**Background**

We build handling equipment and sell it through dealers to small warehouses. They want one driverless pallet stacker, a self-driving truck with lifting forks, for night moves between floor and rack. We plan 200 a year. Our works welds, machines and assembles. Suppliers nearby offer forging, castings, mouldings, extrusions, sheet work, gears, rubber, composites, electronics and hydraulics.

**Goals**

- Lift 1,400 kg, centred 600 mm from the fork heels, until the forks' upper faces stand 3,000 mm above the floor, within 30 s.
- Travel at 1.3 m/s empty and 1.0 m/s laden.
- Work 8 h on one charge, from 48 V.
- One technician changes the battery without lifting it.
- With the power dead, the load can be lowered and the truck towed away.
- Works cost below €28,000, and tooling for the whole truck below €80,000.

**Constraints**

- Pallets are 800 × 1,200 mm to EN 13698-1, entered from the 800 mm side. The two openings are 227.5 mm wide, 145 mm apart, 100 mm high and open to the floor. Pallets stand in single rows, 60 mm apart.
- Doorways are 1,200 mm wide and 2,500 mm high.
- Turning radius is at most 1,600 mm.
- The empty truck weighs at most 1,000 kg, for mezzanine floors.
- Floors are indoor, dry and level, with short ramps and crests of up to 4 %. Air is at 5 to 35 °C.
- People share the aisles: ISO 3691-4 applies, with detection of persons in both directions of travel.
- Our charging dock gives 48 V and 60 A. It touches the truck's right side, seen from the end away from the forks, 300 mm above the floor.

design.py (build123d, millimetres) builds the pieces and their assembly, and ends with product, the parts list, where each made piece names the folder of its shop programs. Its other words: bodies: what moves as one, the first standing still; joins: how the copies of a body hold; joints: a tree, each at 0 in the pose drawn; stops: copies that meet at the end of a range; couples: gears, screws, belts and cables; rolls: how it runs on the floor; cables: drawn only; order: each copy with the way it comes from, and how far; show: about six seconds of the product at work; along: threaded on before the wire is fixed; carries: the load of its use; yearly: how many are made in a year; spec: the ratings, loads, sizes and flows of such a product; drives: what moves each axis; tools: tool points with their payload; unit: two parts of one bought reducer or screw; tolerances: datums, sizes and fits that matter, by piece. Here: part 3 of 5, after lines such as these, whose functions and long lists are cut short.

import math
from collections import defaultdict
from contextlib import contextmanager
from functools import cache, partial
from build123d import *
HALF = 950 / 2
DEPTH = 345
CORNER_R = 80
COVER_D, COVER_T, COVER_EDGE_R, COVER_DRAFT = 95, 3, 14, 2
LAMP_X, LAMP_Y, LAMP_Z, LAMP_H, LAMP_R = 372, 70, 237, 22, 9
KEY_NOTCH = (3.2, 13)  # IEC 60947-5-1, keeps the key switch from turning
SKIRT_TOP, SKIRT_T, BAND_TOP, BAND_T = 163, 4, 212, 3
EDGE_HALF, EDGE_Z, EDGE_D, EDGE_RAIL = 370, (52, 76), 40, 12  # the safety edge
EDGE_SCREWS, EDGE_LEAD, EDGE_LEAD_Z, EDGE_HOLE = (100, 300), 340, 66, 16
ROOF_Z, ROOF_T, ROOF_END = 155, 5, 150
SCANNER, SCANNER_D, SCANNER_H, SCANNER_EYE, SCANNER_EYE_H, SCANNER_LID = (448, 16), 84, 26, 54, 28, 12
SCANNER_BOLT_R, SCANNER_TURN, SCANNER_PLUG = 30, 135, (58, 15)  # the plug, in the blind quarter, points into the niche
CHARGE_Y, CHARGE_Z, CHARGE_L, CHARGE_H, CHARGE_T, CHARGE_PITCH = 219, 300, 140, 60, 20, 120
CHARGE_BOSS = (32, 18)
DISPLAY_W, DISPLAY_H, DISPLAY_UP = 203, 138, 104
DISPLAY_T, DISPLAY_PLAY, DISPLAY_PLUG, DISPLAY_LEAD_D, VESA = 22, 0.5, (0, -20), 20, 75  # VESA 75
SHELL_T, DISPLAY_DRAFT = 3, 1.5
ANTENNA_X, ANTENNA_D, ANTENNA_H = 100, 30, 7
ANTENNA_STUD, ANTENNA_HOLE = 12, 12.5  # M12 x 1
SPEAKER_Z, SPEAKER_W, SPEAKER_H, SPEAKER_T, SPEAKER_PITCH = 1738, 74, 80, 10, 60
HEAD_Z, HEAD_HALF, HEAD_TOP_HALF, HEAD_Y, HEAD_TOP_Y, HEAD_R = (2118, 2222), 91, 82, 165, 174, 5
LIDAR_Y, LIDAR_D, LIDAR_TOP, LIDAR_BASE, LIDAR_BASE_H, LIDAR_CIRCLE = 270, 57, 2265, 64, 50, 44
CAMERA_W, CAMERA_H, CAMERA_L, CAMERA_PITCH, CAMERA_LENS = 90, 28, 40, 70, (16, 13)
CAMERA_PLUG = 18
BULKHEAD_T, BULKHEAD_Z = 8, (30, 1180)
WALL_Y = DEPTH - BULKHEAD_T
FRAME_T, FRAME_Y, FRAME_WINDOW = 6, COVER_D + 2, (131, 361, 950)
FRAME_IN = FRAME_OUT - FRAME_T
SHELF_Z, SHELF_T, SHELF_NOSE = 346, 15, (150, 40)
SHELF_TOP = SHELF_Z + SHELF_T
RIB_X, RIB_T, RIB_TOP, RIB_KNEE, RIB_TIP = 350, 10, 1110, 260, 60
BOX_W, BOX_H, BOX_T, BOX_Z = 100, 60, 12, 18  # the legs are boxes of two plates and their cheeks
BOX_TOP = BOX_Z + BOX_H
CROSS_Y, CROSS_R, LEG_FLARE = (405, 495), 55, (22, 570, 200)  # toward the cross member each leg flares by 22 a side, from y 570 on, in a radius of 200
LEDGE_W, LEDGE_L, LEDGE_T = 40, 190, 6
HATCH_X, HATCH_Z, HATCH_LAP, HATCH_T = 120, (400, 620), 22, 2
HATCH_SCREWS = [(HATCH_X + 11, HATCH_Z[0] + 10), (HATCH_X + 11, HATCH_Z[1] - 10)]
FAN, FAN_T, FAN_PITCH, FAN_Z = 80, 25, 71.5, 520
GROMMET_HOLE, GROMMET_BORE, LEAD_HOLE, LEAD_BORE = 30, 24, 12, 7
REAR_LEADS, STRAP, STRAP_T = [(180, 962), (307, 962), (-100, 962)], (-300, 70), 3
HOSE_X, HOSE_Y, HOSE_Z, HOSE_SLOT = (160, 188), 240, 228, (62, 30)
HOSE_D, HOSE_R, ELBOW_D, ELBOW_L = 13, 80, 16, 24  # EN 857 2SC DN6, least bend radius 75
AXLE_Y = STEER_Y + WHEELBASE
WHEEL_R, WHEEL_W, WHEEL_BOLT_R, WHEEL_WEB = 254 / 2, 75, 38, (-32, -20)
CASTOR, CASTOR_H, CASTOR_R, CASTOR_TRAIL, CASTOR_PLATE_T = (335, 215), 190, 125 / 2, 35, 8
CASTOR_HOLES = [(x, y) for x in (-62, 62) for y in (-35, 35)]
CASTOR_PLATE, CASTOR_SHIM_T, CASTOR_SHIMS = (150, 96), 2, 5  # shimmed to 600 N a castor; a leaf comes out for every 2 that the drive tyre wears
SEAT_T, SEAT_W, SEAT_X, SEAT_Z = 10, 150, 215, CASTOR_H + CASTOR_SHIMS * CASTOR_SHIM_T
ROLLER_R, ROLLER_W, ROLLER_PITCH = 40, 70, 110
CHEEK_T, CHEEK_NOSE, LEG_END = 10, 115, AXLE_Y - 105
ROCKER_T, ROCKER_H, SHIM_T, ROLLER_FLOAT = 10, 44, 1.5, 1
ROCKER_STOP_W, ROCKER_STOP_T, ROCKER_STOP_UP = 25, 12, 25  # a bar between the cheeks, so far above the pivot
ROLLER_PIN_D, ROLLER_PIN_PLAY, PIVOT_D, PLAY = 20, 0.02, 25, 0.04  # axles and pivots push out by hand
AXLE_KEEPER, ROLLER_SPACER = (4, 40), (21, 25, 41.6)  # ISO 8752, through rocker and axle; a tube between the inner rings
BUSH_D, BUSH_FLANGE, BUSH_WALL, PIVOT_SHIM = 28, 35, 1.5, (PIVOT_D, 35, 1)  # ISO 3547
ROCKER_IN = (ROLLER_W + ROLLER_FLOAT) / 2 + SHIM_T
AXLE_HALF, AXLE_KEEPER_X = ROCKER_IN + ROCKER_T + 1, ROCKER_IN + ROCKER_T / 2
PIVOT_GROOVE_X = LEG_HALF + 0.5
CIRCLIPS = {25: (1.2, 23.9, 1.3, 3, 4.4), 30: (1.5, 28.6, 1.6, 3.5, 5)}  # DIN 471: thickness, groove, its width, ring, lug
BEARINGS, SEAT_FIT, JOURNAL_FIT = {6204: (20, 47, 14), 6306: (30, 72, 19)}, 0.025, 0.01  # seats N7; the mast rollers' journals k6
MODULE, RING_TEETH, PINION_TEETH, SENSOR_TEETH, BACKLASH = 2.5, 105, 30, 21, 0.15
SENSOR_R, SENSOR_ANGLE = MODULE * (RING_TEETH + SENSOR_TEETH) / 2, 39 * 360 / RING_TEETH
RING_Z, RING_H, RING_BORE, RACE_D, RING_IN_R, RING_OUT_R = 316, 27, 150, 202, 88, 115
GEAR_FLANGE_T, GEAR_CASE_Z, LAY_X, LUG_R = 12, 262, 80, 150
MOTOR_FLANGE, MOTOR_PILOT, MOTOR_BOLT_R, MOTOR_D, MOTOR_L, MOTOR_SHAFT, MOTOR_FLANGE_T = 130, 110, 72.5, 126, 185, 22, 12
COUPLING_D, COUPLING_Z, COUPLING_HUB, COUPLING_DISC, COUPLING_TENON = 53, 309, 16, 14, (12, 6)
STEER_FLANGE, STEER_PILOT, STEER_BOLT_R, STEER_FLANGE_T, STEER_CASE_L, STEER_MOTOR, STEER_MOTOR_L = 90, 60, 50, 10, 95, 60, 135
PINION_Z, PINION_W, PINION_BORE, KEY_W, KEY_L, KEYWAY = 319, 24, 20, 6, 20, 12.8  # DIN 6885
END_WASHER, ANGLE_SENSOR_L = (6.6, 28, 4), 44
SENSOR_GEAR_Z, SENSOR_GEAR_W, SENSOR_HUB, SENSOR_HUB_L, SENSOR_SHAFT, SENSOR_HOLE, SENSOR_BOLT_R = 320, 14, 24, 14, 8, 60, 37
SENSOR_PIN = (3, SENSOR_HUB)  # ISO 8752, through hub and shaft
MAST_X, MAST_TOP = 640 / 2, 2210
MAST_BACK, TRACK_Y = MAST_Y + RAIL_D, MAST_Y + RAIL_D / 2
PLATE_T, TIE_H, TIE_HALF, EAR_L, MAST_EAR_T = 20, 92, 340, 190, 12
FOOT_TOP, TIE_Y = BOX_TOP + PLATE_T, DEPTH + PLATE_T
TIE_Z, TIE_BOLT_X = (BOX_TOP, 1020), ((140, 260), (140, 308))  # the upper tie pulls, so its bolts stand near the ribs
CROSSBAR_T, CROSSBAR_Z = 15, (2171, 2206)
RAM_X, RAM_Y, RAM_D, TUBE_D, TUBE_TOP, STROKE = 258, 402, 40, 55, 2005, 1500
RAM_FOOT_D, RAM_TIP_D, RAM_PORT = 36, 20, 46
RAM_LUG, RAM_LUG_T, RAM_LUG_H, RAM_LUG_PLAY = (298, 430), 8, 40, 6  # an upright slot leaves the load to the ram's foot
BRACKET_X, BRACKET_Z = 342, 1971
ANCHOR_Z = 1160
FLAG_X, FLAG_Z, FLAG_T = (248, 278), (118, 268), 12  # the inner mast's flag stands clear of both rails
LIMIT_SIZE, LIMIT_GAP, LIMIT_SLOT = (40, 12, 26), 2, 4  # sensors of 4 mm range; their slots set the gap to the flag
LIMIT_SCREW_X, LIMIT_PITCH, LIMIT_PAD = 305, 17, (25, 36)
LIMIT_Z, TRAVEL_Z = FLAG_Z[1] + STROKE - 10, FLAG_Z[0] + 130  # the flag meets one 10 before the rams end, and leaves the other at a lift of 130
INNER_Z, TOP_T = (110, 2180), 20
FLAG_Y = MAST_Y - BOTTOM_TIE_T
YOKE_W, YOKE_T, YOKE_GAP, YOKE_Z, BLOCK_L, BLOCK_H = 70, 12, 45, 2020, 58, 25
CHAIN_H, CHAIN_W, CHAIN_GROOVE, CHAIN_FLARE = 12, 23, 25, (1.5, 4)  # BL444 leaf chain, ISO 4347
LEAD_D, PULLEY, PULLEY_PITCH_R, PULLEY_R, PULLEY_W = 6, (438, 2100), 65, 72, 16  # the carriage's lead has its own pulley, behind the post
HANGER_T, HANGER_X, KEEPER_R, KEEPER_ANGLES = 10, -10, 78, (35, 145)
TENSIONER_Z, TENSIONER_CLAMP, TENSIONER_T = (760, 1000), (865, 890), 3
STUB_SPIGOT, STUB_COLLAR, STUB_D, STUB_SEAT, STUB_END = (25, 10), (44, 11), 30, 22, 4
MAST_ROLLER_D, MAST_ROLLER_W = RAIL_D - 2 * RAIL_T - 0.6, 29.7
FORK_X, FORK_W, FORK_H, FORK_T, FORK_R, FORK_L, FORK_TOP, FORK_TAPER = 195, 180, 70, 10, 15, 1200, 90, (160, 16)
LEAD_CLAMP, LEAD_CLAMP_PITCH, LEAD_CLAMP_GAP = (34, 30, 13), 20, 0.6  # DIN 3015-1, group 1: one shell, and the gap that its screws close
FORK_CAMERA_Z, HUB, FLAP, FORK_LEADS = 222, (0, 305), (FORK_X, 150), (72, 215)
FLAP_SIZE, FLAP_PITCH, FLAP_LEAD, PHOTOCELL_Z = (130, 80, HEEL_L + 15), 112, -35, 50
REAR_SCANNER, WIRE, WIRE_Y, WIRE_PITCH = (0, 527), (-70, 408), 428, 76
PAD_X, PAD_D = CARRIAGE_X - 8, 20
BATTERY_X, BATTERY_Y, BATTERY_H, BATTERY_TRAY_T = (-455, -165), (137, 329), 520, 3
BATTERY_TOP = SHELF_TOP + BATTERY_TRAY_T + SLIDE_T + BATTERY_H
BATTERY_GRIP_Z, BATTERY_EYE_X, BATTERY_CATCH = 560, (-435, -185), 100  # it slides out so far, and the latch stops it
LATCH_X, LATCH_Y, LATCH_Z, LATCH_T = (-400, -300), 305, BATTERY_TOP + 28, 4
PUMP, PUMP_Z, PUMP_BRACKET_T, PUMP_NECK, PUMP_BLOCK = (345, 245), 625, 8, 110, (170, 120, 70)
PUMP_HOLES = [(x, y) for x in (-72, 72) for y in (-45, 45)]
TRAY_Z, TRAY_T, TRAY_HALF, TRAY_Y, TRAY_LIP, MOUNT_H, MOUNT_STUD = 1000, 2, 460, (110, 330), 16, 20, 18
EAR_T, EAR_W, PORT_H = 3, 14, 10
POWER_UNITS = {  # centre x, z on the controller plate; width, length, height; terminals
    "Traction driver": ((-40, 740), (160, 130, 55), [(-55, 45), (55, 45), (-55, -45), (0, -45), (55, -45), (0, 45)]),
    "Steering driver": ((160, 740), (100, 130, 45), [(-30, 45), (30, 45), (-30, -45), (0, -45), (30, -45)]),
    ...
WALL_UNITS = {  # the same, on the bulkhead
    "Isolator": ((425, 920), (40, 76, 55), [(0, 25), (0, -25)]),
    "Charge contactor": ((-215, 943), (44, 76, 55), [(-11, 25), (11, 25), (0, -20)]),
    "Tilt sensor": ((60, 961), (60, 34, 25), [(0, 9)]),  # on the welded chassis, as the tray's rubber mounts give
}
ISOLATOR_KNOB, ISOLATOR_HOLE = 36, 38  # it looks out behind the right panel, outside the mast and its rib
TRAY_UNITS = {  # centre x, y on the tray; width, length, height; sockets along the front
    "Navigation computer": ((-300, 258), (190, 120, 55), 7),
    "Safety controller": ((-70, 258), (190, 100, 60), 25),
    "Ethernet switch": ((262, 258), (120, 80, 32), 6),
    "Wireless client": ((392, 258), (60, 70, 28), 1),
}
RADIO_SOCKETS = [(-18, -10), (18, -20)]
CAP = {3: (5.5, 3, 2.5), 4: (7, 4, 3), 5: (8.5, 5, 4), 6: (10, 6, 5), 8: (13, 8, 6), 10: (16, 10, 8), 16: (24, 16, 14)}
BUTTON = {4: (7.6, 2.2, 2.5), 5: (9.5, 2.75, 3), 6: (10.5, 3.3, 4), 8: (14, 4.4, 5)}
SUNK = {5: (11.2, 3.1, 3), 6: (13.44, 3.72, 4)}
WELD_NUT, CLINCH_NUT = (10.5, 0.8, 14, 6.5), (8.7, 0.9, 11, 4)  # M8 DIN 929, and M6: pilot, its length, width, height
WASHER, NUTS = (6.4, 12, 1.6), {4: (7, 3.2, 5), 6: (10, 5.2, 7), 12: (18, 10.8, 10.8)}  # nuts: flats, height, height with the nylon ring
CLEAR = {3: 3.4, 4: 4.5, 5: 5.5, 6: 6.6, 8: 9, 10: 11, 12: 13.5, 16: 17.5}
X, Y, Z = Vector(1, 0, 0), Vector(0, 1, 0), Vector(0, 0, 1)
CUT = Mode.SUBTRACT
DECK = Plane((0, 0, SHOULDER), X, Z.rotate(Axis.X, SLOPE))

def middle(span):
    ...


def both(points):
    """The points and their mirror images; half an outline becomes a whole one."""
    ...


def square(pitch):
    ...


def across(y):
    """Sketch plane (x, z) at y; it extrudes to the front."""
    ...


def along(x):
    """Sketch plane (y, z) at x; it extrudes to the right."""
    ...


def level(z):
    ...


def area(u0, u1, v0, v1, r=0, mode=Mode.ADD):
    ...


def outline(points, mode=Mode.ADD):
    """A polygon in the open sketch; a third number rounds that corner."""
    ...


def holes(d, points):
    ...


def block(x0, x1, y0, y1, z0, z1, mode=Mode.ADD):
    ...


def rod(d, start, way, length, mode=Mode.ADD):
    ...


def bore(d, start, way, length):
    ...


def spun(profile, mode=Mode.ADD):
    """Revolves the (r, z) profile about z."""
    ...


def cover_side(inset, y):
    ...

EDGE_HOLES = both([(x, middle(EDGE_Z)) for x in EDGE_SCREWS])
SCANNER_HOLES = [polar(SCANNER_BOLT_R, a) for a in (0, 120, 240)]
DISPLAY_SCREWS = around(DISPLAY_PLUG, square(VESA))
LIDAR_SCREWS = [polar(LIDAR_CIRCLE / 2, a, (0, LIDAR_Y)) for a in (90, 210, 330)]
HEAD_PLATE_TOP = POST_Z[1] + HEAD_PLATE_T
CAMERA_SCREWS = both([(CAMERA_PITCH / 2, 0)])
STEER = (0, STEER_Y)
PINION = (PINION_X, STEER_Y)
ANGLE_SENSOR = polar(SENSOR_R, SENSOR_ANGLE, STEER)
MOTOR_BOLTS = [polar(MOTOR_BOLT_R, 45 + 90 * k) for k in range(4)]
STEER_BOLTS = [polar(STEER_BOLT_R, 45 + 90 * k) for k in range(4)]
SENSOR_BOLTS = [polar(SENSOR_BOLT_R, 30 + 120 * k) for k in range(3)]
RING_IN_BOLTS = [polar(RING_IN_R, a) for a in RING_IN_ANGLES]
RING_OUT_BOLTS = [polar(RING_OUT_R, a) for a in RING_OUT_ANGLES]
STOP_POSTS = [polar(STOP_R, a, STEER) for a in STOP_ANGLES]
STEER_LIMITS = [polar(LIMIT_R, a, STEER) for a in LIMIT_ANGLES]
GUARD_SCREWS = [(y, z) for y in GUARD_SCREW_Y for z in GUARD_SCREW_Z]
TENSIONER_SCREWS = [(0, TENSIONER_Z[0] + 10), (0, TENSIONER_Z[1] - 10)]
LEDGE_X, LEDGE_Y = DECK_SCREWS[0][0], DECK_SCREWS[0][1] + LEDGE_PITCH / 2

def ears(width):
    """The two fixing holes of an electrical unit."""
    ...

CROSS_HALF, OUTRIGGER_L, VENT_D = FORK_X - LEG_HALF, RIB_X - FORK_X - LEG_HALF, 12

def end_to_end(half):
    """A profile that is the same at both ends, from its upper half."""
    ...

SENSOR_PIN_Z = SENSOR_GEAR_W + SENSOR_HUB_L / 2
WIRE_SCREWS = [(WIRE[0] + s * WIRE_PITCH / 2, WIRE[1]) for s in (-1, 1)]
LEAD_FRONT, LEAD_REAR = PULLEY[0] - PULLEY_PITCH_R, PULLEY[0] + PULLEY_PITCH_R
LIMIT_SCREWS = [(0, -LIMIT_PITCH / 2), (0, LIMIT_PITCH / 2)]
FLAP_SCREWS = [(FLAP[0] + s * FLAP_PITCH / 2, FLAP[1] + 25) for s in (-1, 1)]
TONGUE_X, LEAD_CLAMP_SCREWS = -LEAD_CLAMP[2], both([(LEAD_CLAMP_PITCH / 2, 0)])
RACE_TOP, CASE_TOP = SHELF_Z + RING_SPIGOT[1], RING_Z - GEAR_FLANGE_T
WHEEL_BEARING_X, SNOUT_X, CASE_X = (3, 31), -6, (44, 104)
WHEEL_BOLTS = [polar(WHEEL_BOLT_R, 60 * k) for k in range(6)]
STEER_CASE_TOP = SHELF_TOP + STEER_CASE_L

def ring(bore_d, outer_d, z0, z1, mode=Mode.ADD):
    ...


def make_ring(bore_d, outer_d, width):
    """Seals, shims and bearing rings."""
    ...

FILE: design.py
KEY_Z = PINION_Z + (PINION_W - KEY_L) / 2


@cache
def make_steering_output():
    """Planet carrier and output shaft."""
    with BuildPart() as output:
        rod(PINION_BORE, (0, 0, PINION_Z + 1), Z, PINION_W)
        rod(25, (0, 0, PINION_Z + PINION_W), Z, 60)
        rod(60, (0, 0, SHELF_TOP + 30.5), Z, STEER_CASE_L - 46)
        bore(14.4, (0, 0, STEER_CASE_TOP - 35), Z, 30)
        bore(6, (0, 0, PINION_Z), Z, 19)
        add(make_key().moved(Pos(0, 0, KEY_Z)), mode=CUT)
    return output.part


@cache
def make_key():
    with BuildPart() as key:
        with BuildSketch(along(PINION_BORE / 2 - 3.5)):
            with Locations((0, KEY_L / 2)):
                Rectangle(KEY_W, KEY_L)
        extrude(amount=KEY_W)
    return key.part


@cache
def make_steering_stator():
    with BuildPart() as stator:
        with BuildSketch(level(STEER_CASE_TOP)):
            RectangleRounded(STEER_MOTOR, STEER_MOTOR, 9)
        extrude(amount=STEER_MOTOR_L)
        block(-14, 14, -STEER_MOTOR / 2 - 12, 0, STEER_CASE_TOP + STEER_MOTOR_L - 45, STEER_CASE_TOP + STEER_MOTOR_L - 15)
        bore(33, (0, 0, STEER_CASE_TOP + 15), Z, 72)
        bore(14.1, (0, 0, STEER_CASE_TOP), Z, 110)
    return stator.part


@cache
def make_steering_rotor():
    with BuildPart() as rotor:
        rod(14, (0, 0, STEER_CASE_TOP - 34), Z, 142)
        rod(32, (0, 0, STEER_CASE_TOP + 16), Z, 70)
    return rotor.part


@cache
def make_angle_sensor():
    with BuildPart() as sensor:
        with BuildSketch(level(SHELF_TOP)):
            Circle(SENSOR_BOLT_R + 6)
            holes(CLEAR[4], SENSOR_BOLTS)
        extrude(amount=4)
        rod(SENSOR_HOLE - 2, (0, 0, SHELF_TOP - 8), Z, ANGLE_SENSOR_L + 8)
        bore(SENSOR_SHAFT + 0.1, (0, 0, SHELF_TOP - 8), Z, 30)
    return sensor.part


@cache
def make_angle_sensor_shaft():
    with BuildPart() as shaft:
        rod(SENSOR_SHAFT, (0, 0, SENSOR_GEAR_Z + 2), Z, SHELF_TOP + 20 - SENSOR_GEAR_Z - 2)
        bore(SENSOR_PIN[0], (-SENSOR_HUB / 2, 0, SENSOR_GEAR_Z + SENSOR_PIN_Z), X, SENSOR_HUB)
    return shaft.part


BARREL_L = 55


@cache
def make_barrel_sensor():
    """M12 x 1, looking along -z from z = 0."""
    with BuildPart() as sensor:
        rod(12, (0, 0, 0), Z, BARREL_L - 8)
        rod(9, (0, 0, 0), Z, BARREL_L)
    return sensor.part


SENSOR_NUT = (17, 4)


@cache
def make_sensor_nut():
    with BuildPart() as nut:
        hexagon(SENSOR_NUT[0], 0, SENSOR_NUT[1])
        bore(12, (0, 0, 0), Z, SENSOR_NUT[1])
    return nut.part


# ---------------------------------------------------------------- Bought: wheels and mast parts
SWIVEL_Z = CASTOR_H - CASTOR_PLATE_T - 14


@cache
def make_castor_plate():
    with BuildPart() as plate:
        with BuildSketch(level(CASTOR_H)):
            RectangleRounded(*CASTOR_PLATE, 10)
            holes(CLEAR[10], CASTOR_HOLES)
        extrude(amount=-CASTOR_PLATE_T)
        rod(84, (0, 0, SWIVEL_Z), Z, 14)
        rod(30, (0, 0, SWIVEL_Z), -Z, 10)
    return plate.part


@cache
def make_castor_fork():
    """Swivel head, trailing arm and polyurethane spring."""
    with BuildPart() as fork:
        rod(84, (0, 0, SWIVEL_Z - 0.1), -Z, 14)
        with BuildSketch(Plane.YZ):
            outline([(-40, SWIVEL_Z - 14), (-8, SWIVEL_Z - 14), (-14, 100), (CASTOR_TRAIL + 34, CASTOR_R + 26, 8), (CASTOR_TRAIL + 22, CASTOR_R - 26, 15), (-40, 70, 20)])
        extrude(amount=11, both=True)
        rod(26, (0, 24, 92), Z, SWIVEL_Z - 104)
        bore(30.1, (0, 0, SWIVEL_Z), -Z, 10.5)
        bore(20.1, (-20, CASTOR_TRAIL, CASTOR_R), X, 40)
    return fork.part


@cache
def make_castor_wheels():
    with BuildPart() as wheels:
        spun(end_to_end([(0, 44), (20, 44), (20, 40), (45, 40), (45, 46), (CASTOR_R - 4, 46), (CASTOR_R, 42), (CASTOR_R, 19), (CASTOR_R - 4, 15), (18, 15), (18, 11.2), (10, 11.2)]))
    return wheels.part


@cache
def make_load_roller():
    outer, width = BEARINGS[6204][1] - SEAT_FIT, BEARINGS[6204][2]
    half = ROLLER_W / 2
    with BuildPart() as roller:
        spun(end_to_end([(outer / 2 - 4, half - width), (outer / 2, half - width), (outer / 2, half), (ROLLER_R - 3, half), (ROLLER_R, half - 3)]))
    return roller.part


@cache
def make_rocker_bush():
    with BuildPart() as bush:
        spun([(PIVOT_D / 2, -ROCKER_T), (BUSH_D / 2 - 0.2, -ROCKER_T), (BUSH_D / 2, 0.6 - ROCKER_T), (BUSH_D / 2, 0), (BUSH_FLANGE / 2, 0), (BUSH_FLANGE / 2, BUSH_WALL), (PIVOT_D / 2, BUSH_WALL, 1.3)])
    return bush.part


@cache
def make_mast_roller_inner():
    return make_ring(STUB_D, STUB_COLLAR[0] - 2, STUB_SEAT)


@cache
def make_mast_roller_outer():
    """Its rim guides sideways on the rail's web."""
    bore_r, r = STUB_COLLAR[0] / 2 - 0.8, MAST_ROLLER_D / 2
    with BuildPart() as roller:
        spun([(bore_r, 0.5), (r, 0.5, 2), (r, MAST_ROLLER_W, 2), (r - 10, MAST_ROLLER_W), (r - 10, STUB_SEAT), (bore_r, STUB_SEAT)])
    return roller.part


@cache
def make_circlip(d):
    t, groove, _, width, lug = CIRCLIPS[d]
    with BuildPart() as circlip:
        with BuildSketch():
            with Locations((0, 0.2 * width)):
                Circle(groove / 2 + 0.8 * width)
            area(-6, 6, -groove / 2 - lug + 1, 0)
            Circle(groove / 2, mode=CUT)
            area(-2, 2, -d, 0, mode=CUT)
        extrude(amount=t)
    return circlip.part


GLAND_L, COLLAR_L = 60, 30
COLLAR_Z = TUBE_TOP - GLAND_L - STROKE - COLLAR_L
RAM_LUG_Z = BRACKET_Z + PLATE_T / 2


def hose_elbow(corner, to_port, length, to_hose):
    with Locations(corner):
        Box(ELBOW_D + 2, ELBOW_D + 2, ELBOW_D + 2)
    for way, reach in ((to_port, length), (to_hose, ELBOW_L)):
        rod(ELBOW_D, corner, way, reach)
    bore(8, Vector(corner) - to_port * 5, to_port, length + 5)
    bore(7, corner, to_hose, ELBOW_L)


@cache
def make_ram_tube(side):
    """The port looks inboard, and on the right ram it has an elbow to the front; the lug is on the outboard side."""
    lug, elbow = side * (RAM_LUG[0] - RAM_X), (HOSE_X[1] - RAM_X, 0, HOSE_Z)
    with BuildPart() as tube:
        rod(TUBE_D, (0, 0, FOOT_TOP), Z, TUBE_TOP - FOOT_TOP)
        rod(RAM_FOOT_D, (0, 0, FOOT_TOP), -Z, 15)
        rod(24, (0, 0, HOSE_Z), -side * X, RAM_PORT)  # G3/8 with its hose-burst valve
        with BuildSketch(across(RAM_LUG[1] - RAM_Y)):
            area(side * 2, lug + side * 13, RAM_LUG_Z - RAM_LUG_H / 2, RAM_LUG_Z + RAM_LUG_H / 2, 4)
            with Locations((lug, RAM_LUG_Z)):
                SlotCenterToCenter(2 * RAM_LUG_PLAY, CLEAR[8], rotation=90, mode=CUT)
        extrude(amount=RAM_LUG_T)
        if side > 0:
            hose_elbow(elbow, X, -elbow[0] - RAM_PORT, -Y)
        bore(RAM_D + 0.1, (0, 0, FOOT_TOP + 20), Z, TUBE_TOP)
        bore(RAM_D + 5, (0, 0, COLLAR_Z), Z, STROKE + COLLAR_L)
        bore(8, (0, 0, HOSE_Z), -side * X, RAM_PORT + 1)
    return tube.part


@cache
def make_ram_plunger():
    with BuildPart() as plunger:
        rod(RAM_D, (0, 0, COLLAR_Z), Z, YOKE_Z - COLLAR_Z)
        rod(RAM_D + 4.8, (0, 0, COLLAR_Z), Z, COLLAR_L)
        rod(RAM_TIP_D - 0.2, (0, 0, YOKE_Z), Z, BLOCK_H - 3)
    return plunger.part


ANCHOR_NECK, ANCHOR_HEAD, ANCHOR_STUD, ANCHOR_PIN_Z, SPLIT_PIN_D = 40, 40, 92, -46, 3.2

@cache
def make_chain_anchor():
    """z = 0 on the plate that it stands in."""
    with BuildPart() as anchor:
        rod(12, (0, 0, ANCHOR_NECK), -Z, ANCHOR_STUD)
        block(-8, 8, -CHAIN_W / 2, CHAIN_W / 2, ANCHOR_NECK, ANCHOR_NECK + ANCHOR_HEAD)
        rod(7, (0, -CHAIN_W / 2 - 1.5, ANCHOR_NECK + ANCHOR_HEAD - 8), Y, CHAIN_W + 3)
        bore(SPLIT_PIN_D, (0, -6, ANCHOR_PIN_Z), Y, 12)
    return anchor.part


@cache
def make_split_pin():
    """The eye stands on z = 0, and the legs are bent apart behind a 12 mm stud."""
    with BuildPart() as pin:
        rod(SPLIT_PIN_D - 0.4, (0, 0, 1), -Z, 13.5)
        with BuildSketch(Plane.XZ):
            with Locations((0, 3.2)):
                Circle(2.8)
                Circle(1.4, mode=CUT)
            for side, length in ((1, 10), (-1, 7)):
                with Locations((side * length * 0.42, -12.4 - length / 4)):
                    Rectangle(length, 1.4, rotation=-side * 30)
        extrude(amount=1.2, both=True)
    return pin.part


@cache
def make_pulley_stud():
    with BuildPart() as stud:
        rod(10, (0, 0, 0), -Z, HANGER_T)
        rod(20, (0, 0, 0), Z, 1.8)
        rod(15, (0, 0, 0), Z, PULLEY_W + 3)
        hexagon(19, PULLEY_W + 2.2, 5)
    return stud.part


@cache
def make_lead_pulley():
    half = [(7.55, PULLEY_W / 2), (20, PULLEY_W / 2), (22, 3), (PULLEY_R - 18, 3), (PULLEY_R - 16, PULLEY_W / 2), (PULLEY_R, PULLEY_W / 2), (PULLEY_R, 6), (PULLEY_PITCH_R - LEAD_D / 2, 3.2)]
    with BuildPart() as pulley:
        spun(end_to_end(half))
    return pulley.part


@cache
def make_lead_tensioner():
    """A spring draws the clamp down its guide; it can rise 90 as the chains wear, and fall 30."""
    (low, high), (under, over), base = TENSIONER_Z, TENSIONER_CLAMP, DEPTH + TENSIONER_T
    with BuildPart() as tensioner:
        with BuildSketch(across(base)):
            area(-22, 22, low, high, 4)
            holes(CLEAR[6], TENSIONER_SCREWS)
        extrude(amount=TENSIONER_T)
        block(-6, 6, base, base + 8, low + 22, high - 20)
        block(-12, 22, base + 8, LEAD_FRONT + 5, under, over)
        block(6, 22, base, LEAD_FRONT - 2, low + 22, low + 30)
        rod(12, (14, LEAD_FRONT - 9, low + 30), Z, under - low - 30)
        bore(LEAD_D, (0, LEAD_FRONT, under), Z, over - under)
    return tensioner.part


@cache
def make_lead_clamp():
    """One shell, with the lead along y. Screwed shut, the pair squeezes the lead by the gap."""
    w, length, h = LEAD_CLAMP
    with BuildPart() as shell:
        with BuildSketch():
            RectangleRounded(w, length, 3)
            holes(CLEAR[6], LEAD_CLAMP_SCREWS)
        extrude(amount=h)
        bore(LEAD_D, (0, -length / 2, -LEAD_CLAMP_GAP / 2), Y, length)
    return shell.part


@cache
def make_hose_grommet(t):
    w, h = HOSE_SLOT
    with BuildPart() as grommet:
        for grow, z, height in ((3, -2, 2), (0, 0, t), (3, t, 2)):
            with BuildSketch(level(z)):
                SlotOverall(w + grow, h + grow)
                SlotOverall(w - 6, h - 6, mode=CUT)
            extrude(amount=height)
    return grommet.part


@cache
def make_rubber_pad():
    with BuildPart() as pad:
        rod(PAD_D, (0, 0, 0), Z, INNER_Z[0] - FOOT_TOP)
        rod(6, (0, 0, 0), -Z, 15)
    return pad.part


LIMIT_X = FLAG_X[1] + LIMIT_GAP


@cache
def make_height_limit():
    """Looks along -x; the origin lies between its screws."""
    (length, t, h), face = LIMIT_SIZE, LIMIT_X - LIMIT_SCREW_X
    with BuildPart() as sensor:
        with BuildSketch():
            area(face, face + length, -h / 2, h / 2, 1)
            with Locations(*LIMIT_SCREWS):
                SlotCenterToCenter(LIMIT_SLOT, CLEAR[4], mode=CUT)
        extrude(amount=t)
    return sensor.part


WIRE_H = 66


@cache
def make_height_encoder():
    with BuildPart() as encoder:
        block(-WIRE_PITCH / 2 - 7, WIRE_PITCH / 2 + 7, -30, 30, 0, 4)
        block(-28, 28, -30, 30, 0, WIRE_H - 8)
        rod(10, (0, WIRE_Y - WIRE[1], 0), Z, WIRE_H)
        for x, y in both([(WIRE_PITCH / 2, 0)]):
            bore(CLEAR[5], (x, y, 0), Z, 4)
    return encoder.part


PUMP_FOOT, PUMP_MOTOR_L, PUMP_PORTS, PUMP_PORT_Z, PUMP_ELBOW = 12, 190, (-15, 15), 40, -98
PUMP_STUDS, PUMP_STUD_Z, PUMP_STUD_L, PUMP_COIL, PUMP_SENSOR = (-20, 20), 225, 70, -25, 30
LOWERING_KNOB = (30, 14)


@cache
def make_valve_block():
    w, d, h = PUMP_BLOCK
    with BuildPart() as valves:
        with BuildSketch():
            RectangleRounded(w, d, 6)
            holes(CLEAR[8], PUMP_HOLES)
        extrude(amount=PUMP_FOOT)
        block(-d / 2, d / 2, -d / 2, d / 2, 0, h)
        for y in PUMP_PORTS:
            rod(22, (-d / 2, y, PUMP_PORT_Z), -X, 15)
            hose_elbow((PUMP_ELBOW, y, PUMP_PORT_Z), X, -PUMP_ELBOW - d / 2 - 15, -Z)
        rod(36, (PUMP_COIL, -d / 2, PUMP_PORT_Z), -Y, 50)  # lowering valve
        rod(22, (PUMP_SENSOR, -d / 2, PUMP_PORT_Z), -Y, 50)  # pressure sensor
        rod(20, (d / 2, 0, PUMP_PORT_Z), X, 20)  # emergency lowering valve, with its knob behind the right panel
        with BuildSketch(along(d / 2 + 20)):
            with Locations((0, PUMP_PORT_Z)):
                Circle(LOWERING_KNOB[0] / 2)
                with PolarLocations(LOWERING_KNOB[0] / 2 + 1, 8):
                    Circle(3, mode=CUT)
        extrude(amount=LOWERING_KNOB[1])
    return valves.part


@cache
def make_pump_motor():
    with BuildPart() as motor:
        rod(PUMP_BLOCK[1] - 4, (0, 0, PUMP_BLOCK[2]), Z, PUMP_MOTOR_L)
        fillet(motor.edges().sort_by(Axis.Z)[-1], 10)
        for x in PUMP_STUDS:
            rod(12, (x, 0, PUMP_STUD_Z), -Y, PUMP_STUD_L)
    return motor.part


@cache
def make_oil_tank():
    with BuildPart() as tank:
        block(-80, 80, -80, 80, SHELF_TOP + 8 - PUMP_Z, -30)
        fillet(tank.edges(), 15)
        rod(PUMP_NECK, (0, 0, 0), -Z, 30)
    return tank.part


# ---------------------------------------------------------------- Bought: supply, control and sensors
BATTERY_PLUG = (-205, 175, BATTERY_TOP + 13)
CHARGE_PLUG = (-330, 175, BATTERY_TOP + 13)
DATA_PLUG = (-385, 175, BATTERY_TOP + 13)
BATTERY_EYES = [(x, middle(BATTERY_Y)) for x in BATTERY_EYE_X]
BATTERY_THREADS = BATTERY_EYES + [(x, LATCH_Y) for x in LATCH_X]


@cache
def make_battery():
    with BuildPart() as battery:
        block(*BATTERY_X, *BATTERY_Y, BATTERY_TOP - BATTERY_H, BATTERY_TOP)
        fillet(battery.edges(), 6)
        with BuildSketch(along(BATTERY_X[0])):  # sunk handle
            with Locations((middle(BATTERY_Y), BATTERY_GRIP_Z)):
                RectangleRounded(130, 90, 10)
        extrude(amount=50, mode=CUT)
        rod(16, (BATTERY_X[0] + 10, BATTERY_Y[0] + 10, BATTERY_GRIP_Z), Y, BATTERY_Y[1] - BATTERY_Y[0] - 20)
        catch = LATCH_X[1] + 20 + BATTERY_CATCH
        block(catch, catch + 8, LATCH_Y - 10, LATCH_Y + 10, BATTERY_TOP, BATTERY_TOP + 10)
        rod(14, DATA_PLUG, -Z, 14)
        block(BATTERY_PLUG[0] - 60, BATTERY_PLUG[0], BATTERY_PLUG[1] - 24, BATTERY_PLUG[1] + 24, BATTERY_TOP, BATTERY_TOP + 26)
        block(CHARGE_PLUG[0] - 24, CHARGE_PLUG[0] + 24, CHARGE_PLUG[1], CHARGE_PLUG[1] + 50, BATTERY_TOP, BATTERY_TOP + 26)
        for x, y in BATTERY_THREADS:
            bore(8, (x, y, BATTERY_TOP), -Z, 16)
    return battery.part


@cache
def make_eye_bolt():
    with BuildPart() as bolt:
        spun([*shank(8, 13), (4, 0), (10, 0), (10, 2.7), (2.2, 6), (0, 6)])
        with Locations(Location((0, 0, 18), (90, 0, 0))):
            Torus(14, 4)
    return bolt.part


def unit_case(w, length, h):
    """A case on z = 0 with two fixing ears."""
    with BuildSketch() as base:
        RectangleRounded(w + 2 * EAR_W, min(length, 40), 3)
        holes(CLEAR[4], ears(w))
    extrude(base.sketch, EAR_T)
    with BuildSketch() as case:
        RectangleRounded(w, length, 4)
    extrude(case.sketch, h)


@cache
def make_terminal_unit(size, terminals):
    with BuildPart() as unit:
        unit_case(*size)
        for u, v in terminals:
            rod(12, (u, v, size[2]), Z, PORT_H)
    return unit.part


def make_power_unit(name):
    _, size, terminals = (POWER_UNITS | WALL_UNITS)[name]
    return make_terminal_unit(size, tuple(terminals))


@cache
def make_isolator():
    neck = BULKHEAD_T + 6
    with BuildPart() as isolator:
        add(make_power_unit("Isolator"))
        rod(ISOLATOR_KNOB, (0, 0, 0), -Z, neck)
        with BuildSketch(level(-neck)):
            SlotOverall(ISOLATOR_KNOB, 10, rotation=90)
        extrude(amount=-22)
    return isolator.part


def sockets(name):
    _, (w, length, h), count = TRAY_UNITS[name]
    stagger = 10 if w / count < 12 else 0
    return [Vector((k + 1) * w / (count + 1) - w / 2, -length / 2 - PORT_H, h / 2 + stagger * (-1) ** k) for k in range(count)]


@cache
def make_tray_unit(name):
    w, length, h = TRAY_UNITS[name][1]
    with BuildPart() as unit:
        unit_case(w, length, h)
        for socket in sockets(name):
            rod(10, socket, Y, PORT_H)
        if name == "Navigation computer":  # cooling fins
            with Locations((0, 0, h)), GridLocations(12, 0, 14, 1):
                Box(7, length, 20, mode=CUT)
        if name == "Wireless client":  # RP-SMA sockets
            for x, y in RADIO_SOCKETS:
                rod(9, (x, y, h), Z, PORT_H)
    return unit.part


@cache
def make_rubber_mount():
    with BuildPart() as mount:
        rod(20, (0, 0, 0), Z, MOUNT_H)
        rod(6, (0, 0, -MOUNT_STUD), Z, MOUNT_H + 2 * MOUNT_STUD)
    return mount.part


@cache
def make_fan():
    with BuildPart() as fan:
        with BuildSketch():
            RectangleRounded(FAN, FAN, 4)
            Circle(FAN / 2 - 2, mode=CUT)
            Circle(18)
            with PolarLocations(28, 7):
                Rectangle(26, 9, rotation=25)
            holes(CLEAR[4], square(FAN_PITCH))
        extrude(amount=FAN_T)
    return fan.part


SCANNER_NECK = SCANNER_H + SCANNER_EYE_H


def scanner_spine(mode):
    block(SCANNER_EYE / 2 - 9, SCANNER_EYE / 2 + 1, -10, 10, SCANNER_H, SCANNER_NECK, mode)


@cache
def make_scanner():
    """The beam leaves halfway up the window."""
    reach, height = SCANNER_PLUG
    with BuildPart() as scanner:
        rod(SCANNER_D, (0, 0, 0), Z, SCANNER_H)
        chamfer(scanner.edges().sort_by(Axis.Z)[-1], 4)
        scanner_spine(Mode.ADD)
        spun([(0, SCANNER_NECK), (SCANNER_EYE / 2 + 3, SCANNER_NECK), (SCANNER_EYE / 2 + 3, SCANNER_NECK + SCANNER_LID, 6), (0, SCANNER_NECK + SCANNER_LID)])
        rod(12, (0, 0, height), X, reach)
        block(reach - 6, reach + 6, -7, 7, height - 7, height + 7)
        for x, y in SCANNER_HOLES:
            bore(5, (x, y, 0), Z, 12)
    return scanner.part


@cache
def make_scanner_window():
    with BuildPart() as window:
        rod(SCANNER_EYE, (0, 0, SCANNER_H), Z, SCANNER_EYE_H)
        scanner_spine(CUT)
    return window.part


@cache
def make_edge_rail():
    with BuildPart() as rail:
        block(-EDGE_HALF, EDGE_HALF, -EDGE_RAIL, 0, *EDGE_Z)
        rod(10, (EDGE_LEAD, 0, EDGE_LEAD_Z), Y, SKIRT_T + 6)  # gland
        for x, z in EDGE_HOLES:
            bore(5, (x, 0, z), -Y, 10)
    return rail.part


@cache
def make_safety_edge():
    """Reaches past the narrow wedge that the scanners leave before the skirt."""
    low, high = EDGE_Z
    with BuildPart() as edge:
        with BuildSketch(along(0)):
            outline([(-EDGE_RAIL, low), (-EDGE_RAIL, high), (-EDGE_D, high, 10), (-EDGE_D, low, 10)])
        extrude(amount=EDGE_HALF, both=True)
    return edge.part


LIDAR_PLUG = (LIDAR_BASE / 2 + 5, 30)


@cache
def make_lidar():
    with BuildPart() as lidar:
        rod(LIDAR_BASE, (0, 0, 0), Z, LIDAR_BASE_H)
        rod(10, (0, 0, LIDAR_PLUG[1]), X, LIDAR_PLUG[0])
        for x, y in LIDAR_SCREWS:
            bore(4, (x, y - LIDAR_Y, 0), Z, 10)
    return lidar.part


@cache
def make_lidar_window():
    top = LIDAR_TOP - HEAD_PLATE_TOP
    with BuildPart() as window:
        spun([(0, LIDAR_BASE_H), (LIDAR_D / 2 - 2, LIDAR_BASE_H), (LIDAR_D / 2 - 2, top - 10), (LIDAR_D / 2, top - 10), (LIDAR_D / 2, top, 3), (0, top)])
    return window.part


@cache
def make_camera():
    """Looks along z."""
    with BuildPart() as camera:
        with BuildSketch():
            RectangleRounded(CAMERA_W, CAMERA_H, 8)
            holes(CLEAR[4], CAMERA_SCREWS)
        extrude(amount=CAMERA_L)
        rod(CAMERA_LENS[0], (0, 0, CAMERA_L), Z, CAMERA_LENS[1])
        rod(10, (CAMERA_PLUG, 0, CAMERA_L / 2), -Y, CAMERA_H / 2 + 6)
    return camera.part


@cache
def make_pallet_flap():
    w, h, t = FLAP_SIZE
    with BuildPart() as flap:
        with BuildSketch():
            RectangleRounded(w, h, 5)
            holes(CLEAR[4], [(x - FLAP[0], z - FLAP[1]) for x, z in FLAP_SCREWS])
        extrude(amount=EAR_T)
        with BuildSketch(Plane.YZ):
            outline([(-h / 2, 0), (h / 2, 0), (h / 2, t / 2, 4), (-h / 2, t, 4)])
        extrude(amount=FLAP_PITCH / 2 - 8, both=True)
        rod(LEAD_HOLE - 1, (-FLAP_LEAD, 0, 0), -Z, PLATE_T + 2)  # gland
    return flap.part


@cache
def make_display():
    with BuildPart() as display:
        with BuildSketch():
            RectangleRounded(DISPLAY_W, DISPLAY_H, 2)
        extrude(amount=DISPLAY_T)
        rod(14, (*DISPLAY_PLUG, 0), -Z, 8)
        for u, v in DISPLAY_SCREWS:
            bore(4, (u, v, 0), Z, 12)
    return display.part


@cache
def make_antenna():
    with BuildPart() as antenna:
        spun([(0, -ANTENNA_STUD), (6, -ANTENNA_STUD), (6, 0), (ANTENNA_D / 2, 0), (ANTENNA_D / 2, ANTENNA_H, 5), (0, ANTENNA_H)])
    return antenna.part


@cache
def make_speaker():
    with BuildPart() as speaker:
        with BuildSketch():
            RectangleRounded(SPEAKER_W, SPEAKER_H, 6)
            holes(CLEAR[4], square(SPEAKER_PITCH))
        extrude(amount=SPEAKER_T)
        for d in (14, 26, 38, 50):  # sound slots
            ring(d, d + 5, SPEAKER_T - 2, SPEAKER_T, CUT)
        rod(12, (0, 0, 0), -Z, 8)
    return speaker.part


BARREL = 13  # the thread of a 22 mm control, behind the panel's face
CONTACTS_L = 42


@cache
def make_control(collar, collar_h, cap=0, cap_h=0):
    """Bezel of a 22 mm control, with its cap."""
    with BuildPart() as control:
        rod(collar, (0, 0, 0), Z, collar_h)
        fillet(control.edges().sort_by(Axis.Z)[-1], 1.5)
        if cap:
            rod(cap, (0, 0, collar_h), Z, cap_h)
            fillet(control.edges().sort_by(Axis.Z)[-1], cap_h * 0.6)
        rod(22, (0, 0, 0), -Z, BARREL)
    return control.part


@cache
def make_key_switch():
    with BuildPart() as switch:
        add(make_control(30, 4, 20, 2))
        block(-1.5, 1.5, 0, KEY_NOTCH[1] - 1, -2, 0)  # its nose lies in the deck's notch
        block(-4, 4, -1, 1, 0, 6, CUT)
    return switch.part


STOP_COLLAR = (52, 8)


@cache
def make_stop_head():
    with BuildPart() as head:
        spun([(0, STOP_COLLAR[1]), (12, STOP_COLLAR[1]), (12, 16), (20, 16, 1.5), (20, 32, 9), (0, 32)])
    return head.part


@cache
def make_contact_block():
    with BuildPart() as contacts:
        rod(29, (0, 0, 0), -Z, 12)
        block(-15, 15, -19, 19, -CONTACTS_L, -12)
        bore(22, (0, 0, 0), -Z, 11)
    return contacts.part


LAMP_BACK = 6


@cache
def make_corner_lamp():
    """Flexible T-profile strip, laid round the cover's corner."""
    with BuildPart() as lamp:
        for outer, inner, height, x, y in ((0, COVER_T, LAMP_H - 1, LAMP_X + 8, LAMP_Y - 4), (COVER_T, COVER_T + LAMP_BACK, LAMP_H + 10, LAMP_X - 8, LAMP_Y + 8)):
            with BuildSketch():
                for inset, mode in ((outer, Mode.ADD), (inner, CUT)):
                    outline([(0, inset), (cover_side(inset, inset), inset, CORNER_R - inset), (cover_side(inset, DEPTH), DEPTH), (0, DEPTH)], mode)
                area(x, HALF + 1, -1, y, mode=Mode.INTERSECT)
            extrude(amount=height / 2, both=True)
    return lamp.part


def charge_base(t):
    with BuildSketch() as base:
        RectangleRounded(CHARGE_L, CHARGE_H, 5)
        holes(CLEAR[6], both([(CHARGE_PITCH / 2, 0)]))
    extrude(base.sketch, t)
    rod(CHARGE_BOSS[0], (0, 0, 0), -Z, CHARGE_BOSS[1])


@cache
def make_charging_block():
    with BuildPart() as insulator:
        charge_base(CHARGE_T - 6)
    return insulator.part


@cache
def make_charging_plate():
    with BuildPart() as plate:
        block(-48, 48, -9, 9, CHARGE_T - 6, CHARGE_T)
        chamfer(plate.edges().group_by(Axis.Z)[-1], 2)
    return plate.part


@cache
def make_charging_socket():
    with BuildPart() as socket:
        charge_base(CHARGE_T - 6)
        rod(44, (0, 0, 0), Z, CHARGE_T + 6)
        fillet(socket.edges().sort_by(Axis.Z)[-1], 4)
    return socket.part


@cache
def make_grommet(bore_d, hole, t):
    with BuildPart() as grommet:
        ring(bore_d, 1.1 * hole, -2, t + 2)
        ring(hole, 2 * hole, 0, t, CUT)
    return grommet.part


@cache
def make_earthing_strap():
    with BuildPart() as strap:
        with BuildSketch():
            area(-12, 12, -STRAP[1], 12, 3)
            holes(CLEAR[6], [(0, 0)])
        extrude(amount=STRAP_T)
    return strap.part


# ---------------------------------------------------------------- Bought: fasteners
def hexagon(flats, z, height, mode=Mode.ADD):
    with BuildSketch(level(z)) as section:
        RegularPolygon(flats / 2, 6, major_radius=False)
    extrude(section.sketch, height, mode=mode)


def shank(d, length):
    return [(0, -length), (0.4 * d, -length), (d / 2, 0.1 * d - length)]


@cache
def make_cap_screw(d, length):
    head, h, key = CAP[d]
    with BuildPart() as screw:
        spun([*shank(d, length), (d / 2, 0), (head / 2, 0), (head / 2, 0.9 * h), (head / 2 - 0.1 * h, h), (0, h)])
        hexagon(key, h, -0.55 * h, CUT)
    return screw.part


@cache
def make_button_screw(d, length):
    head, h, key = BUTTON[d]
    with BuildPart() as screw:
        spun([*shank(d, length), (d / 2, 0), (head / 2, 0), (head / 2, 0.3 * h), (0.36 * head, 0.8 * h), (0.22 * head, h), (0, h)])
        hexagon(key, h, -0.6 * h, CUT)
    return screw.part


@cache
def make_sunk_screw(d, length):
    head, _, key = SUNK[d]
    with BuildPart() as screw:
        spun([*shank(d, length), (d / 2, (d - head) / 2), (head / 2, 0), (0, 0)])
        hexagon(key, 0, -0.35 * d, CUT)
    return screw.part


@cache
def make_set_screw(d, length):
    with BuildPart() as screw:
        spun([*shank(d, length), (d / 2, 0), (0, 0)])
        hexagon(d / 2, 0, -d / 2, CUT)
    return screw.part


@cache
def make_spring_pin(d, length):
    """As fitted; free, it is 0.5 wider than its hole."""
    with BuildPart() as pin:
        Cylinder(d / 2, length)
        chamfer(pin.edges().filter_by(GeomType.CIRCLE), d / 10)
        Cylinder(0.3 * d, length, mode=CUT)
        block(0, d, -0.06 * d, 0.06 * d, -length, length, CUT)
    return pin.part


@cache
def make_weld_nut():
    pilot, pilot_l, flats, height = WELD_NUT
    with BuildPart() as nut:
        hexagon(flats, 0, height)
        rod(pilot - 0.1, (0, 0, 0), -Z, pilot_l)
        bore(8, (0, 0, height), -Z, height + pilot_l)
    return nut.part


@cache
def make_clinch_nut():
    shank_d, shank_l, d, height = CLINCH_NUT
    with BuildPart() as nut:
        spun([(3, -shank_l), (shank_d / 2, -shank_l), (shank_d / 2, 0), (d / 2, 0), (d / 2, height), (3, height)])
    return nut.part


PILLAR_L = HEAD_Z[1] - SHELL_T - HEAD_PLATE_TOP


@cache
def make_pillar():
    with BuildPart() as pillar:
        hexagon(7, 0, PILLAR_L)
        rod(4, (0, 0, 0), -Z, 8)
        bore(4, (0, 0, PILLAR_L), -Z, 10)
    return pillar.part


@cache
def make_nut(d):
    flats, height, overall = NUTS[d]
    with BuildPart() as nut:
        hexagon(flats, 0, height)
        rod(0.9 * flats, (0, 0, 0), Z, overall)
        bore(d, (0, 0, 0), Z, 2 * d)
    return nut.part


# ---------------------------------------------------------------- Places, bodies, joins and the order of assembly
AT, BODIES, JOINS, STEPS = defaultdict(list), defaultdict(list, chassis=[]), [], [[]]
SIDES = {"right": 1, "left": -1}
LIQUID, PATCH = ", thread lock", ", locking nylon patch"
HERE, TURNED, FLIPPED = Location(), Rot(0, 0, 180), Rot(0, 180, 0)


def seat(point, out, x=None):
    """A place with its z axis along `out`."""
    return Plane(point, x or (Y if abs(out.X) > 0.9 else X), out).location


def copy(name, place=HERE, body="chassis"):
    AT[name].append(place)
    BODIES[body].append(f"{name}-{len(AT[name])}")
    return BODIES[body][-1]


def put(copies, way=None, travel=0, path=None):
    step = {"put": copies if isinstance(copies, list) else [copies]}
    step.update({"path": [list(move) for move in path]} if path else {"from": list(way), "travel": travel} if way else {})
    STEPS[-1].append(step)
    return copies


def fit(name, place, way, travel, body="chassis", **joined):
    """Puts in one copy; joined names the kind of join and the copies that it is joined to."""
    new = put(copy(name, place, body), way, travel)
    JOINS.extend([new, other, kind] for kind, others in joined.items() for other in (others if isinstance(others, list) else [others]))
    return new


def screws(name, place, points, z=0, body="chassis", lock=None):
    """Screws whose heads bear at height z of the place. Small ones, and those in plastics, which thread lock cracks, have a nylon patch."""
    d, length = screw_size(name)
    name += (LIQUID if d > 4 else PATCH) if lock is None else lock
    return put([copy(name, place * Pos(u, v, z), body) for u, v in points], Plane(place).z_dir, length + 2)


def screw_size(name):
    return map(int, name.split()[-1][1:].split("x"))


def bolts(name, place, points, z, t):
    """M4 screws through a sheet of thickness t under the place, with lock nuts behind it."""
    screws(name, place, points, z, lock="")
    put([copy("Lock nut M4", place * Pos(u, v, -t) * FLIPPED) for u, v in points], -Plane(place).z_dir, 12)


@contextmanager
def group(name, way=None, travel=0, path=None):
    STEPS.append([])
    yield
    steps = STEPS.pop()
    STEPS[-1].append({"group": name, "steps": steps})
    put(f"@{name}", way, travel, path)


def bearing(size, place, way, inner_body, outer_body, housing):
    inner, outer = put([copy(f"Bearing {size} inner ring", place, inner_body), copy(f"Bearing {size} outer ring", place, outer_body)], way, 20)
    JOINS.append([outer, housing, "press"])
    return inner


def front_of(y):
    return seat((0, y, 0), -Y)


def side_of(sx, x):
    """Place and points (y, z) on a face that looks to that side."""
    return lambda points: (seat((sx * x, 0, 0), sx * X, sx * Y), [(sx * y, z) for y, z in points])


CENTRE = [(0, 0)]

# Chassis: MAG-welded in a jig, which holds the shelf flat
bulkhead = fit("Bulkhead", HERE, None, 0)
shelf = fit("Drive shelf", HERE, -Y, 50, weld=bulkhead)
for sx in SIDES.values():
    turn = HERE if sx > 0 else TURNED
    frame = fit("Side frame", Pos(sx * (FRAME_IN + FRAME_T / 2), 0, 0), sx * X, 50, weld=[bulkhead, shelf])
    fit("Castor seat", Pos(0, CASTOR[1], 0) * turn, -Z, 200, weld=[shelf, frame])
    for y, z in GUARD_SCREWS:
        fit("Weld nut M8", seat((sx * FRAME_IN, y, z), -sx * X), -sx * X, 10, weld=frame)
    fit("Scanner roof", Pos(0, 0, ROOF_Z + ROOF_T / 2) * (HERE if sx > 0 else FLIPPED), -Y, 60, weld=frame)
    fit("Ledge", Pos(sx * LEDGE_X, LEDGE_Y, TRAY_Z - TRAY_T - MOUNT_H) * turn, -sx * X, 50, weld=frame)
    fit("Deck ledge", DECK.location * Pos(0, 0, -LEDGE_T / 2) * (HERE if sx > 0 else FLIPPED), -sx * X, 50, weld=frame)
ribs = [fit("Mast rib", Pos(sx * (RIB_X + RIB_T / 2), 0, 0), Y, 50, weld=bulkhead) for sx in SIDES.values()]
LEG_CHEEKS, ROCKER_STOPS, BOX_MIDDLE = {}, {}, BOX_Z + BOX_H / 2
with group("legs", Y, 250):  # the cheeks' long seams are bevelled, and run through without a stop
    sole = fit("Leg", Pos(0, 0, BOX_Z), None, 0, weld=[bulkhead, *ribs])
    for side, sx in SIDES.items():
        LEG_CHEEKS[side] = [fit("Leg cheek", Pos(sx * (FORK_X + s * (BOX_W + CHEEK_T) / 2), AXLE_Y, 0), s * sx * X, 30, weld=[sole, bulkhead]) for s in (-1, 1)]
        ROCKER_STOPS[side] = fit("Rocker stop", Pos(sx * FORK_X, AXLE_Y, ROLLER_R + ROCKER_STOP_UP + ROCKER_STOP_T / 2), Z, 30, weld=LEG_CHEEKS[side])
    inner_cheeks, outer_cheeks = zip(*LEG_CHEEKS.values())
    webs = [fit("Cross beam", Pos(0, y, BOX_MIDDLE), Z, 60, weld=[sole, *inner_cheeks]) for y in (CROSS_Y[0] + 1.5 * CHEEK_T, CROSS_Y[1] - 1.5 * CHEEK_T)]
    for sx, cheek, rib in zip(SIDES.values(), outer_cheeks, ribs):
        webs.append(fit("Outer cross beam", Pos(sx * (RIB_X - OUTRIGGER_L / 2), CROSS_Y[1] - PLATE_T, BOX_MIDDLE), Z, 60, weld=[sole, cheek, rib]))
    fit("Leg", Pos(0, 0, BOX_TOP - BOX_T), Z, 30, weld=[*inner_cheeks, *outer_cheeks, *webs, bulkhead, *ribs])
fit("Pump bracket", Pos(*PUMP, PUMP_Z), -Y, 50, weld=bulkhead)

# Load rollers in tandem rockers
ROLLER_ENDS = {"front": -1, "rear": 1}


def load_roller(axle, rocker, body):
    """Its bearings are pressed in by their outer rings; then it slips onto its axle between two shims."""
    shoulder = ROLLER_W / 2 - BEARINGS[6204][2]
    fit("Roller shim", seat(axle + X * (ROLLER_W / 2), X), -X, 2 * AXLE_HALF, rocker)
    with group(body, -X, 2 * AXLE_HALF):
        roller = fit("Load roller", seat(axle, X), None, 0, body)
        bearing(6204, seat(axle + X * shoulder, X), X, rocker, body, roller)
        fit("Roller spacer", seat(axle - Z * ((ROLLER_SPACER[0] - ROLLER_PIN_D) / 2), X), -X, ROLLER_W, rocker)
        bearing(6204, seat(axle - X * shoulder, -X), -X, rocker, body, roller)
    fit("Roller shim", seat(axle - X * (ROLLER_W / 2), -X), -X, 15, rocker)


for side, sx in SIDES.items():
    rocker, pivot = f"{side} rocker", Vector(sx * FORK_X, AXLE_Y, ROLLER_R)
    with group(f"{side} tandem", -Z, 80):
        plates = []
        for s in SIDES.values():
            with group(f"rocker {len(AT['Rocker']) + 1}", s * X, 30):
                plates.append(fit("Rocker", seat(pivot + X * (s * ROCKER_IN), s * X), None, 0, rocker))
                fit("Rocker bush", seat(pivot + X * (s * (ROCKER_IN + ROCKER_T)), s * X), s * X, 15, rocker, press=plates[-1])
            for end, sy in ROLLER_ENDS.items():
                axle, body = pivot + Y * (sy * ROLLER_PITCH / 2), f"{side} {end} roller"
                if s > 0:
                    fit("Roller pin", seat(axle, X), -X, 20, rocker)
                    load_roller(axle, rocker, body)
                fit("Axle spring pin", Pos(axle + X * (s * AXLE_KEEPER_X)), Z, ROCKER_H, rocker, press=plates[-1])
    put([copy("Pivot shim", seat(pivot + X * (s * (BOX_W / 2 - PIVOT_SHIM[2])), s * X)) for s in SIDES.values()], -Z, 60)
    pin = fit("Rocker pin", seat(pivot, sx * X), sx * X, 140)
    for s in SIDES.values():
        fit("Pivot circlip", seat(pivot + X * (s * PIVOT_GROOVE_X), s * X), s * X, 10, snap=pin)
    ROCKER_STOPS[side] = plates[0], ROCKER_STOPS[side]

# Castors
for side, sx in SIDES.items():
    place = Pos(sx * CASTOR[0], CASTOR[1], 0)
    wheels = seat((sx * CASTOR[0], CASTOR[1] + CASTOR_TRAIL, CASTOR_R), X)
    for k in range(1, CASTOR_SHIMS + 1):
        fit("Castor shim", place * Pos(0, 0, SEAT_Z - k * CASTOR_SHIM_T), -Z, 200)
    put([copy("Castor plate", place), copy("Castor fork", place, f"{side} castor"), copy("Castor wheels", wheels, f"{side} castor wheels")], -Z, 200)
    screws("Cap screw M10x30", place * FLIPPED, CASTOR_HOLES, CASTOR_PLATE_T - CASTOR_H)

# Steering
STEERING = Pos(*PINION, 0)
MESHED = STEERING * Rot(0, 0, 180 / PINION_TEETH)
with group("steering gearmotor", Z, 50):
    put([copy("Steering gearbox", STEERING), copy("Steering output shaft", MESHED, "pinion"), copy("Steering motor stator", STEERING), copy("Steering motor rotor", STEERING, "steering rotor")])
    fit("Pinion key", MESHED * Pos(0, 0, KEY_Z), Plane(MESHED).x_dir, 10, "pinion")
screws("Cap screw M6x20", STEERING, STEER_BOLTS, SHELF_TOP + STEER_FLANGE_T)
fit("Steering pinion", MESHED * Pos(0, 0, PINION_Z), -Z, 30, "pinion")
fit("Pinion end disc", MESHED * Pos(0, 0, PINION_Z - END_WASHER[2]), -Z, 10, "pinion")
screws("Cap screw M6x20", STEERING * FLIPPED, CENTRE, END_WASHER[2] - PINION_Z, "pinion")

# Drive unit
DRIVE, WHEEL = Pos(*STEER, 0), seat((*STEER, WHEEL_R), X)

with group("drive unit", -Z, 350):
    put([
        copy("Gearbox housing", DRIVE, "drive unit"), copy("Gearbox input pinion", DRIVE, "traction rotor"),
        copy("Gearbox layshaft", DRIVE * Pos(LAY_X, 0, 0), "layshaft"), copy("Gearbox wheel shaft", WHEEL, "drive wheel"),
        copy("Gearbox shaft seal", WHEEL * Pos(0, 0, SNOUT_X), "drive unit"),
        *(copy("Gearbox taper bearing", WHEEL * Pos(0, 0, x), "drive unit") for x in WHEEL_BEARING_X),
    ])
    put([
        copy("Coupling lower hub", DRIVE * Pos(0, 0, COUPLING_Z), "traction rotor"), copy("Coupling disc", DRIVE * Pos(0, 0, COUPLING_Z + COUPLING_HUB), "traction rotor"),
        copy("Coupling upper hub", DRIVE * Pos(0, 0, COUPLING_Z + 2 * COUPLING_HUB + COUPLING_DISC) * Rot(180, 0, 0), "traction rotor"),
    ], Z, 30)
    put([copy("Slewing ring gear", DRIVE, "drive unit"), copy("Slewing ring race", DRIVE)], Z, 40)
    screws("Cap screw M10x30", DRIVE * Rot(180, 0, 0), [(x, -y) for x, y in RING_OUT_BOLTS], -CASE_TOP, "drive unit")
    put([copy("Drive wheel", WHEEL, "drive wheel"), copy("Drive tyre", WHEEL, "drive wheel")], -X, 90)
    screws("Cap screw M10x25", WHEEL * FLIPPED, WHEEL_BOLTS, -WHEEL_WEB[0], "drive wheel")
screws("Cap screw M10x30", DRIVE, RING_IN_BOLTS, SHELF_TOP)
put([copy("Stop post", Pos(x, y, SHELF_Z)) for x, y in STOP_POSTS], -Z, 30)
screws("Cap screw M10x30", HERE, STOP_POSTS, SHELF_TOP)
LIMIT_FACE = RING_Z + 2
put([copy("Steering limit sensor", Pos(x, y, LIMIT_FACE)) for x, y in STEER_LIMITS], Z, 50)
put([copy("Sensor nut", Pos(x, y, SHELF_TOP)) for x, y in STEER_LIMITS], Z, 15)
put([copy("Traction motor stator", DRIVE), copy("Traction motor rotor", DRIVE, "traction rotor"), copy("Traction brake", DRIVE), copy("Traction encoder", DRIVE)], Z, 70)
screws("Cap screw M8x25", DRIVE, MOTOR_BOLTS, SHELF_TOP + MOTOR_FLANGE_T)
SENSING = Pos(*ANGLE_SENSOR, 0)
with group("angle sensor", Z, 50):
    put([copy("Steering angle encoder", SENSING), copy("Steering angle encoder shaft", SENSING * Rot(0, 0, SENSOR_ANGLE), "sensor gear")])
    gear_place = SENSING * Pos(0, 0, SENSOR_GEAR_Z) * Rot(0, 0, SENSOR_ANGLE)
    gear = fit("Sensor gear", gear_place, -Z, 30, "sensor gear")
    fit("Gear spring pin", gear_place * seat((0, 0, SENSOR_PIN_Z), X), Plane(gear_place).x_dir, SENSOR_HUB + 2, "sensor gear", press=gear)
screws("Cap screw M4x12", SENSING, SENSOR_BOLTS, SHELF_TOP + 4)

# Rear of the bulkhead
with group("rear panel", Y, 40):
    fit("Rear panel", HERE, None, 0)
    fit("Fan", seat((0, DEPTH, FAN_Z), -Y), -Y, 20)
    bolts("Cap screw M4x35", seat((0, DEPTH, FAN_Z), -Y), square(FAN_PITCH), FAN_T, HATCH_T)
screws("Button screw M6x10", seat((0, DEPTH, 0), Y, -X), both(HATCH_SCREWS), HATCH_T)
put([copy("Grommet", seat((x, DEPTH, z), -Y)) for x, z in REAR_LEADS], Y, 20)
fit("Bulkhead hose grommet", seat((middle(HOSE_X), DEPTH, HOSE_Z), -Y), Y, 20)
fit("Shelf hose grommet", Pos(middle(HOSE_X), HOSE_Y, SHELF_Z), Z, 25)
fit("Lead tensioner", HERE, Y, 20)
screws("Button screw M6x10", seat((0, DEPTH, 0), Y, -X), TENSIONER_SCREWS, TENSIONER_T)
fit("Earthing strap", seat((STRAP[0], WALL_Y, STRAP[1]), -Y), -Y, 10)
screws("Button screw M6x10", front_of(WALL_Y), [STRAP], STRAP_T)

# Outer mast: MAG-welded, then bolted to the bulkhead and the legs' cross member
with group("outer mast", Y, 250):
    foot = fit("Mast foot", HERE, None, 0)
    rails = [fit("Outer rail", Pos(sx * MAST_X, TRACK_Y, 0) * Rot(0, 0, sx * 90), Z, 30, weld=foot) for sx in SIDES.values()]
    ears_at = lambda y, z: [fit("Mast ear", Pos(sx * (MAST_X + MAST_EAR_T / 2), y, z), sx * X, 30, weld=rail) for sx, rail in zip(SIDES.values(), rails)]
    fit("Mast tie", Pos(0, 0, TIE_Z[0]), -Y, 30, weld=[foot, *ears_at(TIE_Y, FOOT_TOP)])
    fit("Mast tie", Pos(0, 0, TIE_Z[1]), -Y, 30, weld=ears_at(TIE_Y, TIE_Z[1]))
    fit("Crossbar", HERE, -Y, 30, weld=ears_at(WALL_Y + CROSSBAR_T, MAST_TOP - TIE_H))
    for turn, rail in zip((HERE, FLIPPED), rails):
        fit("Anchor lug", Pos(0, 0, ANCHOR_Z + PLATE_T / 2) * turn, -Y, 80, weld=rail)
        fit("Ram bracket", Pos(0, 0, BRACKET_Z + PLATE_T / 2) * turn, -Y, 80, weld=rail)
    HEIGHT_SENSORS = {name: seat((LIMIT_SCREW_X, FLAG_Y, z), -Y) for name, z in (("Height limit sensor", LIMIT_Z), ("Travel height switch", TRAVEL_Z))}
    for place in HEIGHT_SENSORS.values():
        fit("Sensor pad", place, -Y, 20, weld=rails[0])
    put([copy("Carriage pad", Pos(x, y, FOOT_TOP)) for x, y in both([(PAD_X, TRACK_Y)])], Z, 20)
    fit("Height encoder", Pos(*WIRE, FOOT_TOP), Z, 20)
    screws("Cap screw M5x12", HERE, WIRE_SCREWS, FOOT_TOP + 4)
    for name, place in HEIGHT_SENSORS.items():
        fit(name, place, -Y, 20)
        screws("Cap screw M4x20", place, LIMIT_SCREWS, LIMIT_SIZE[1])
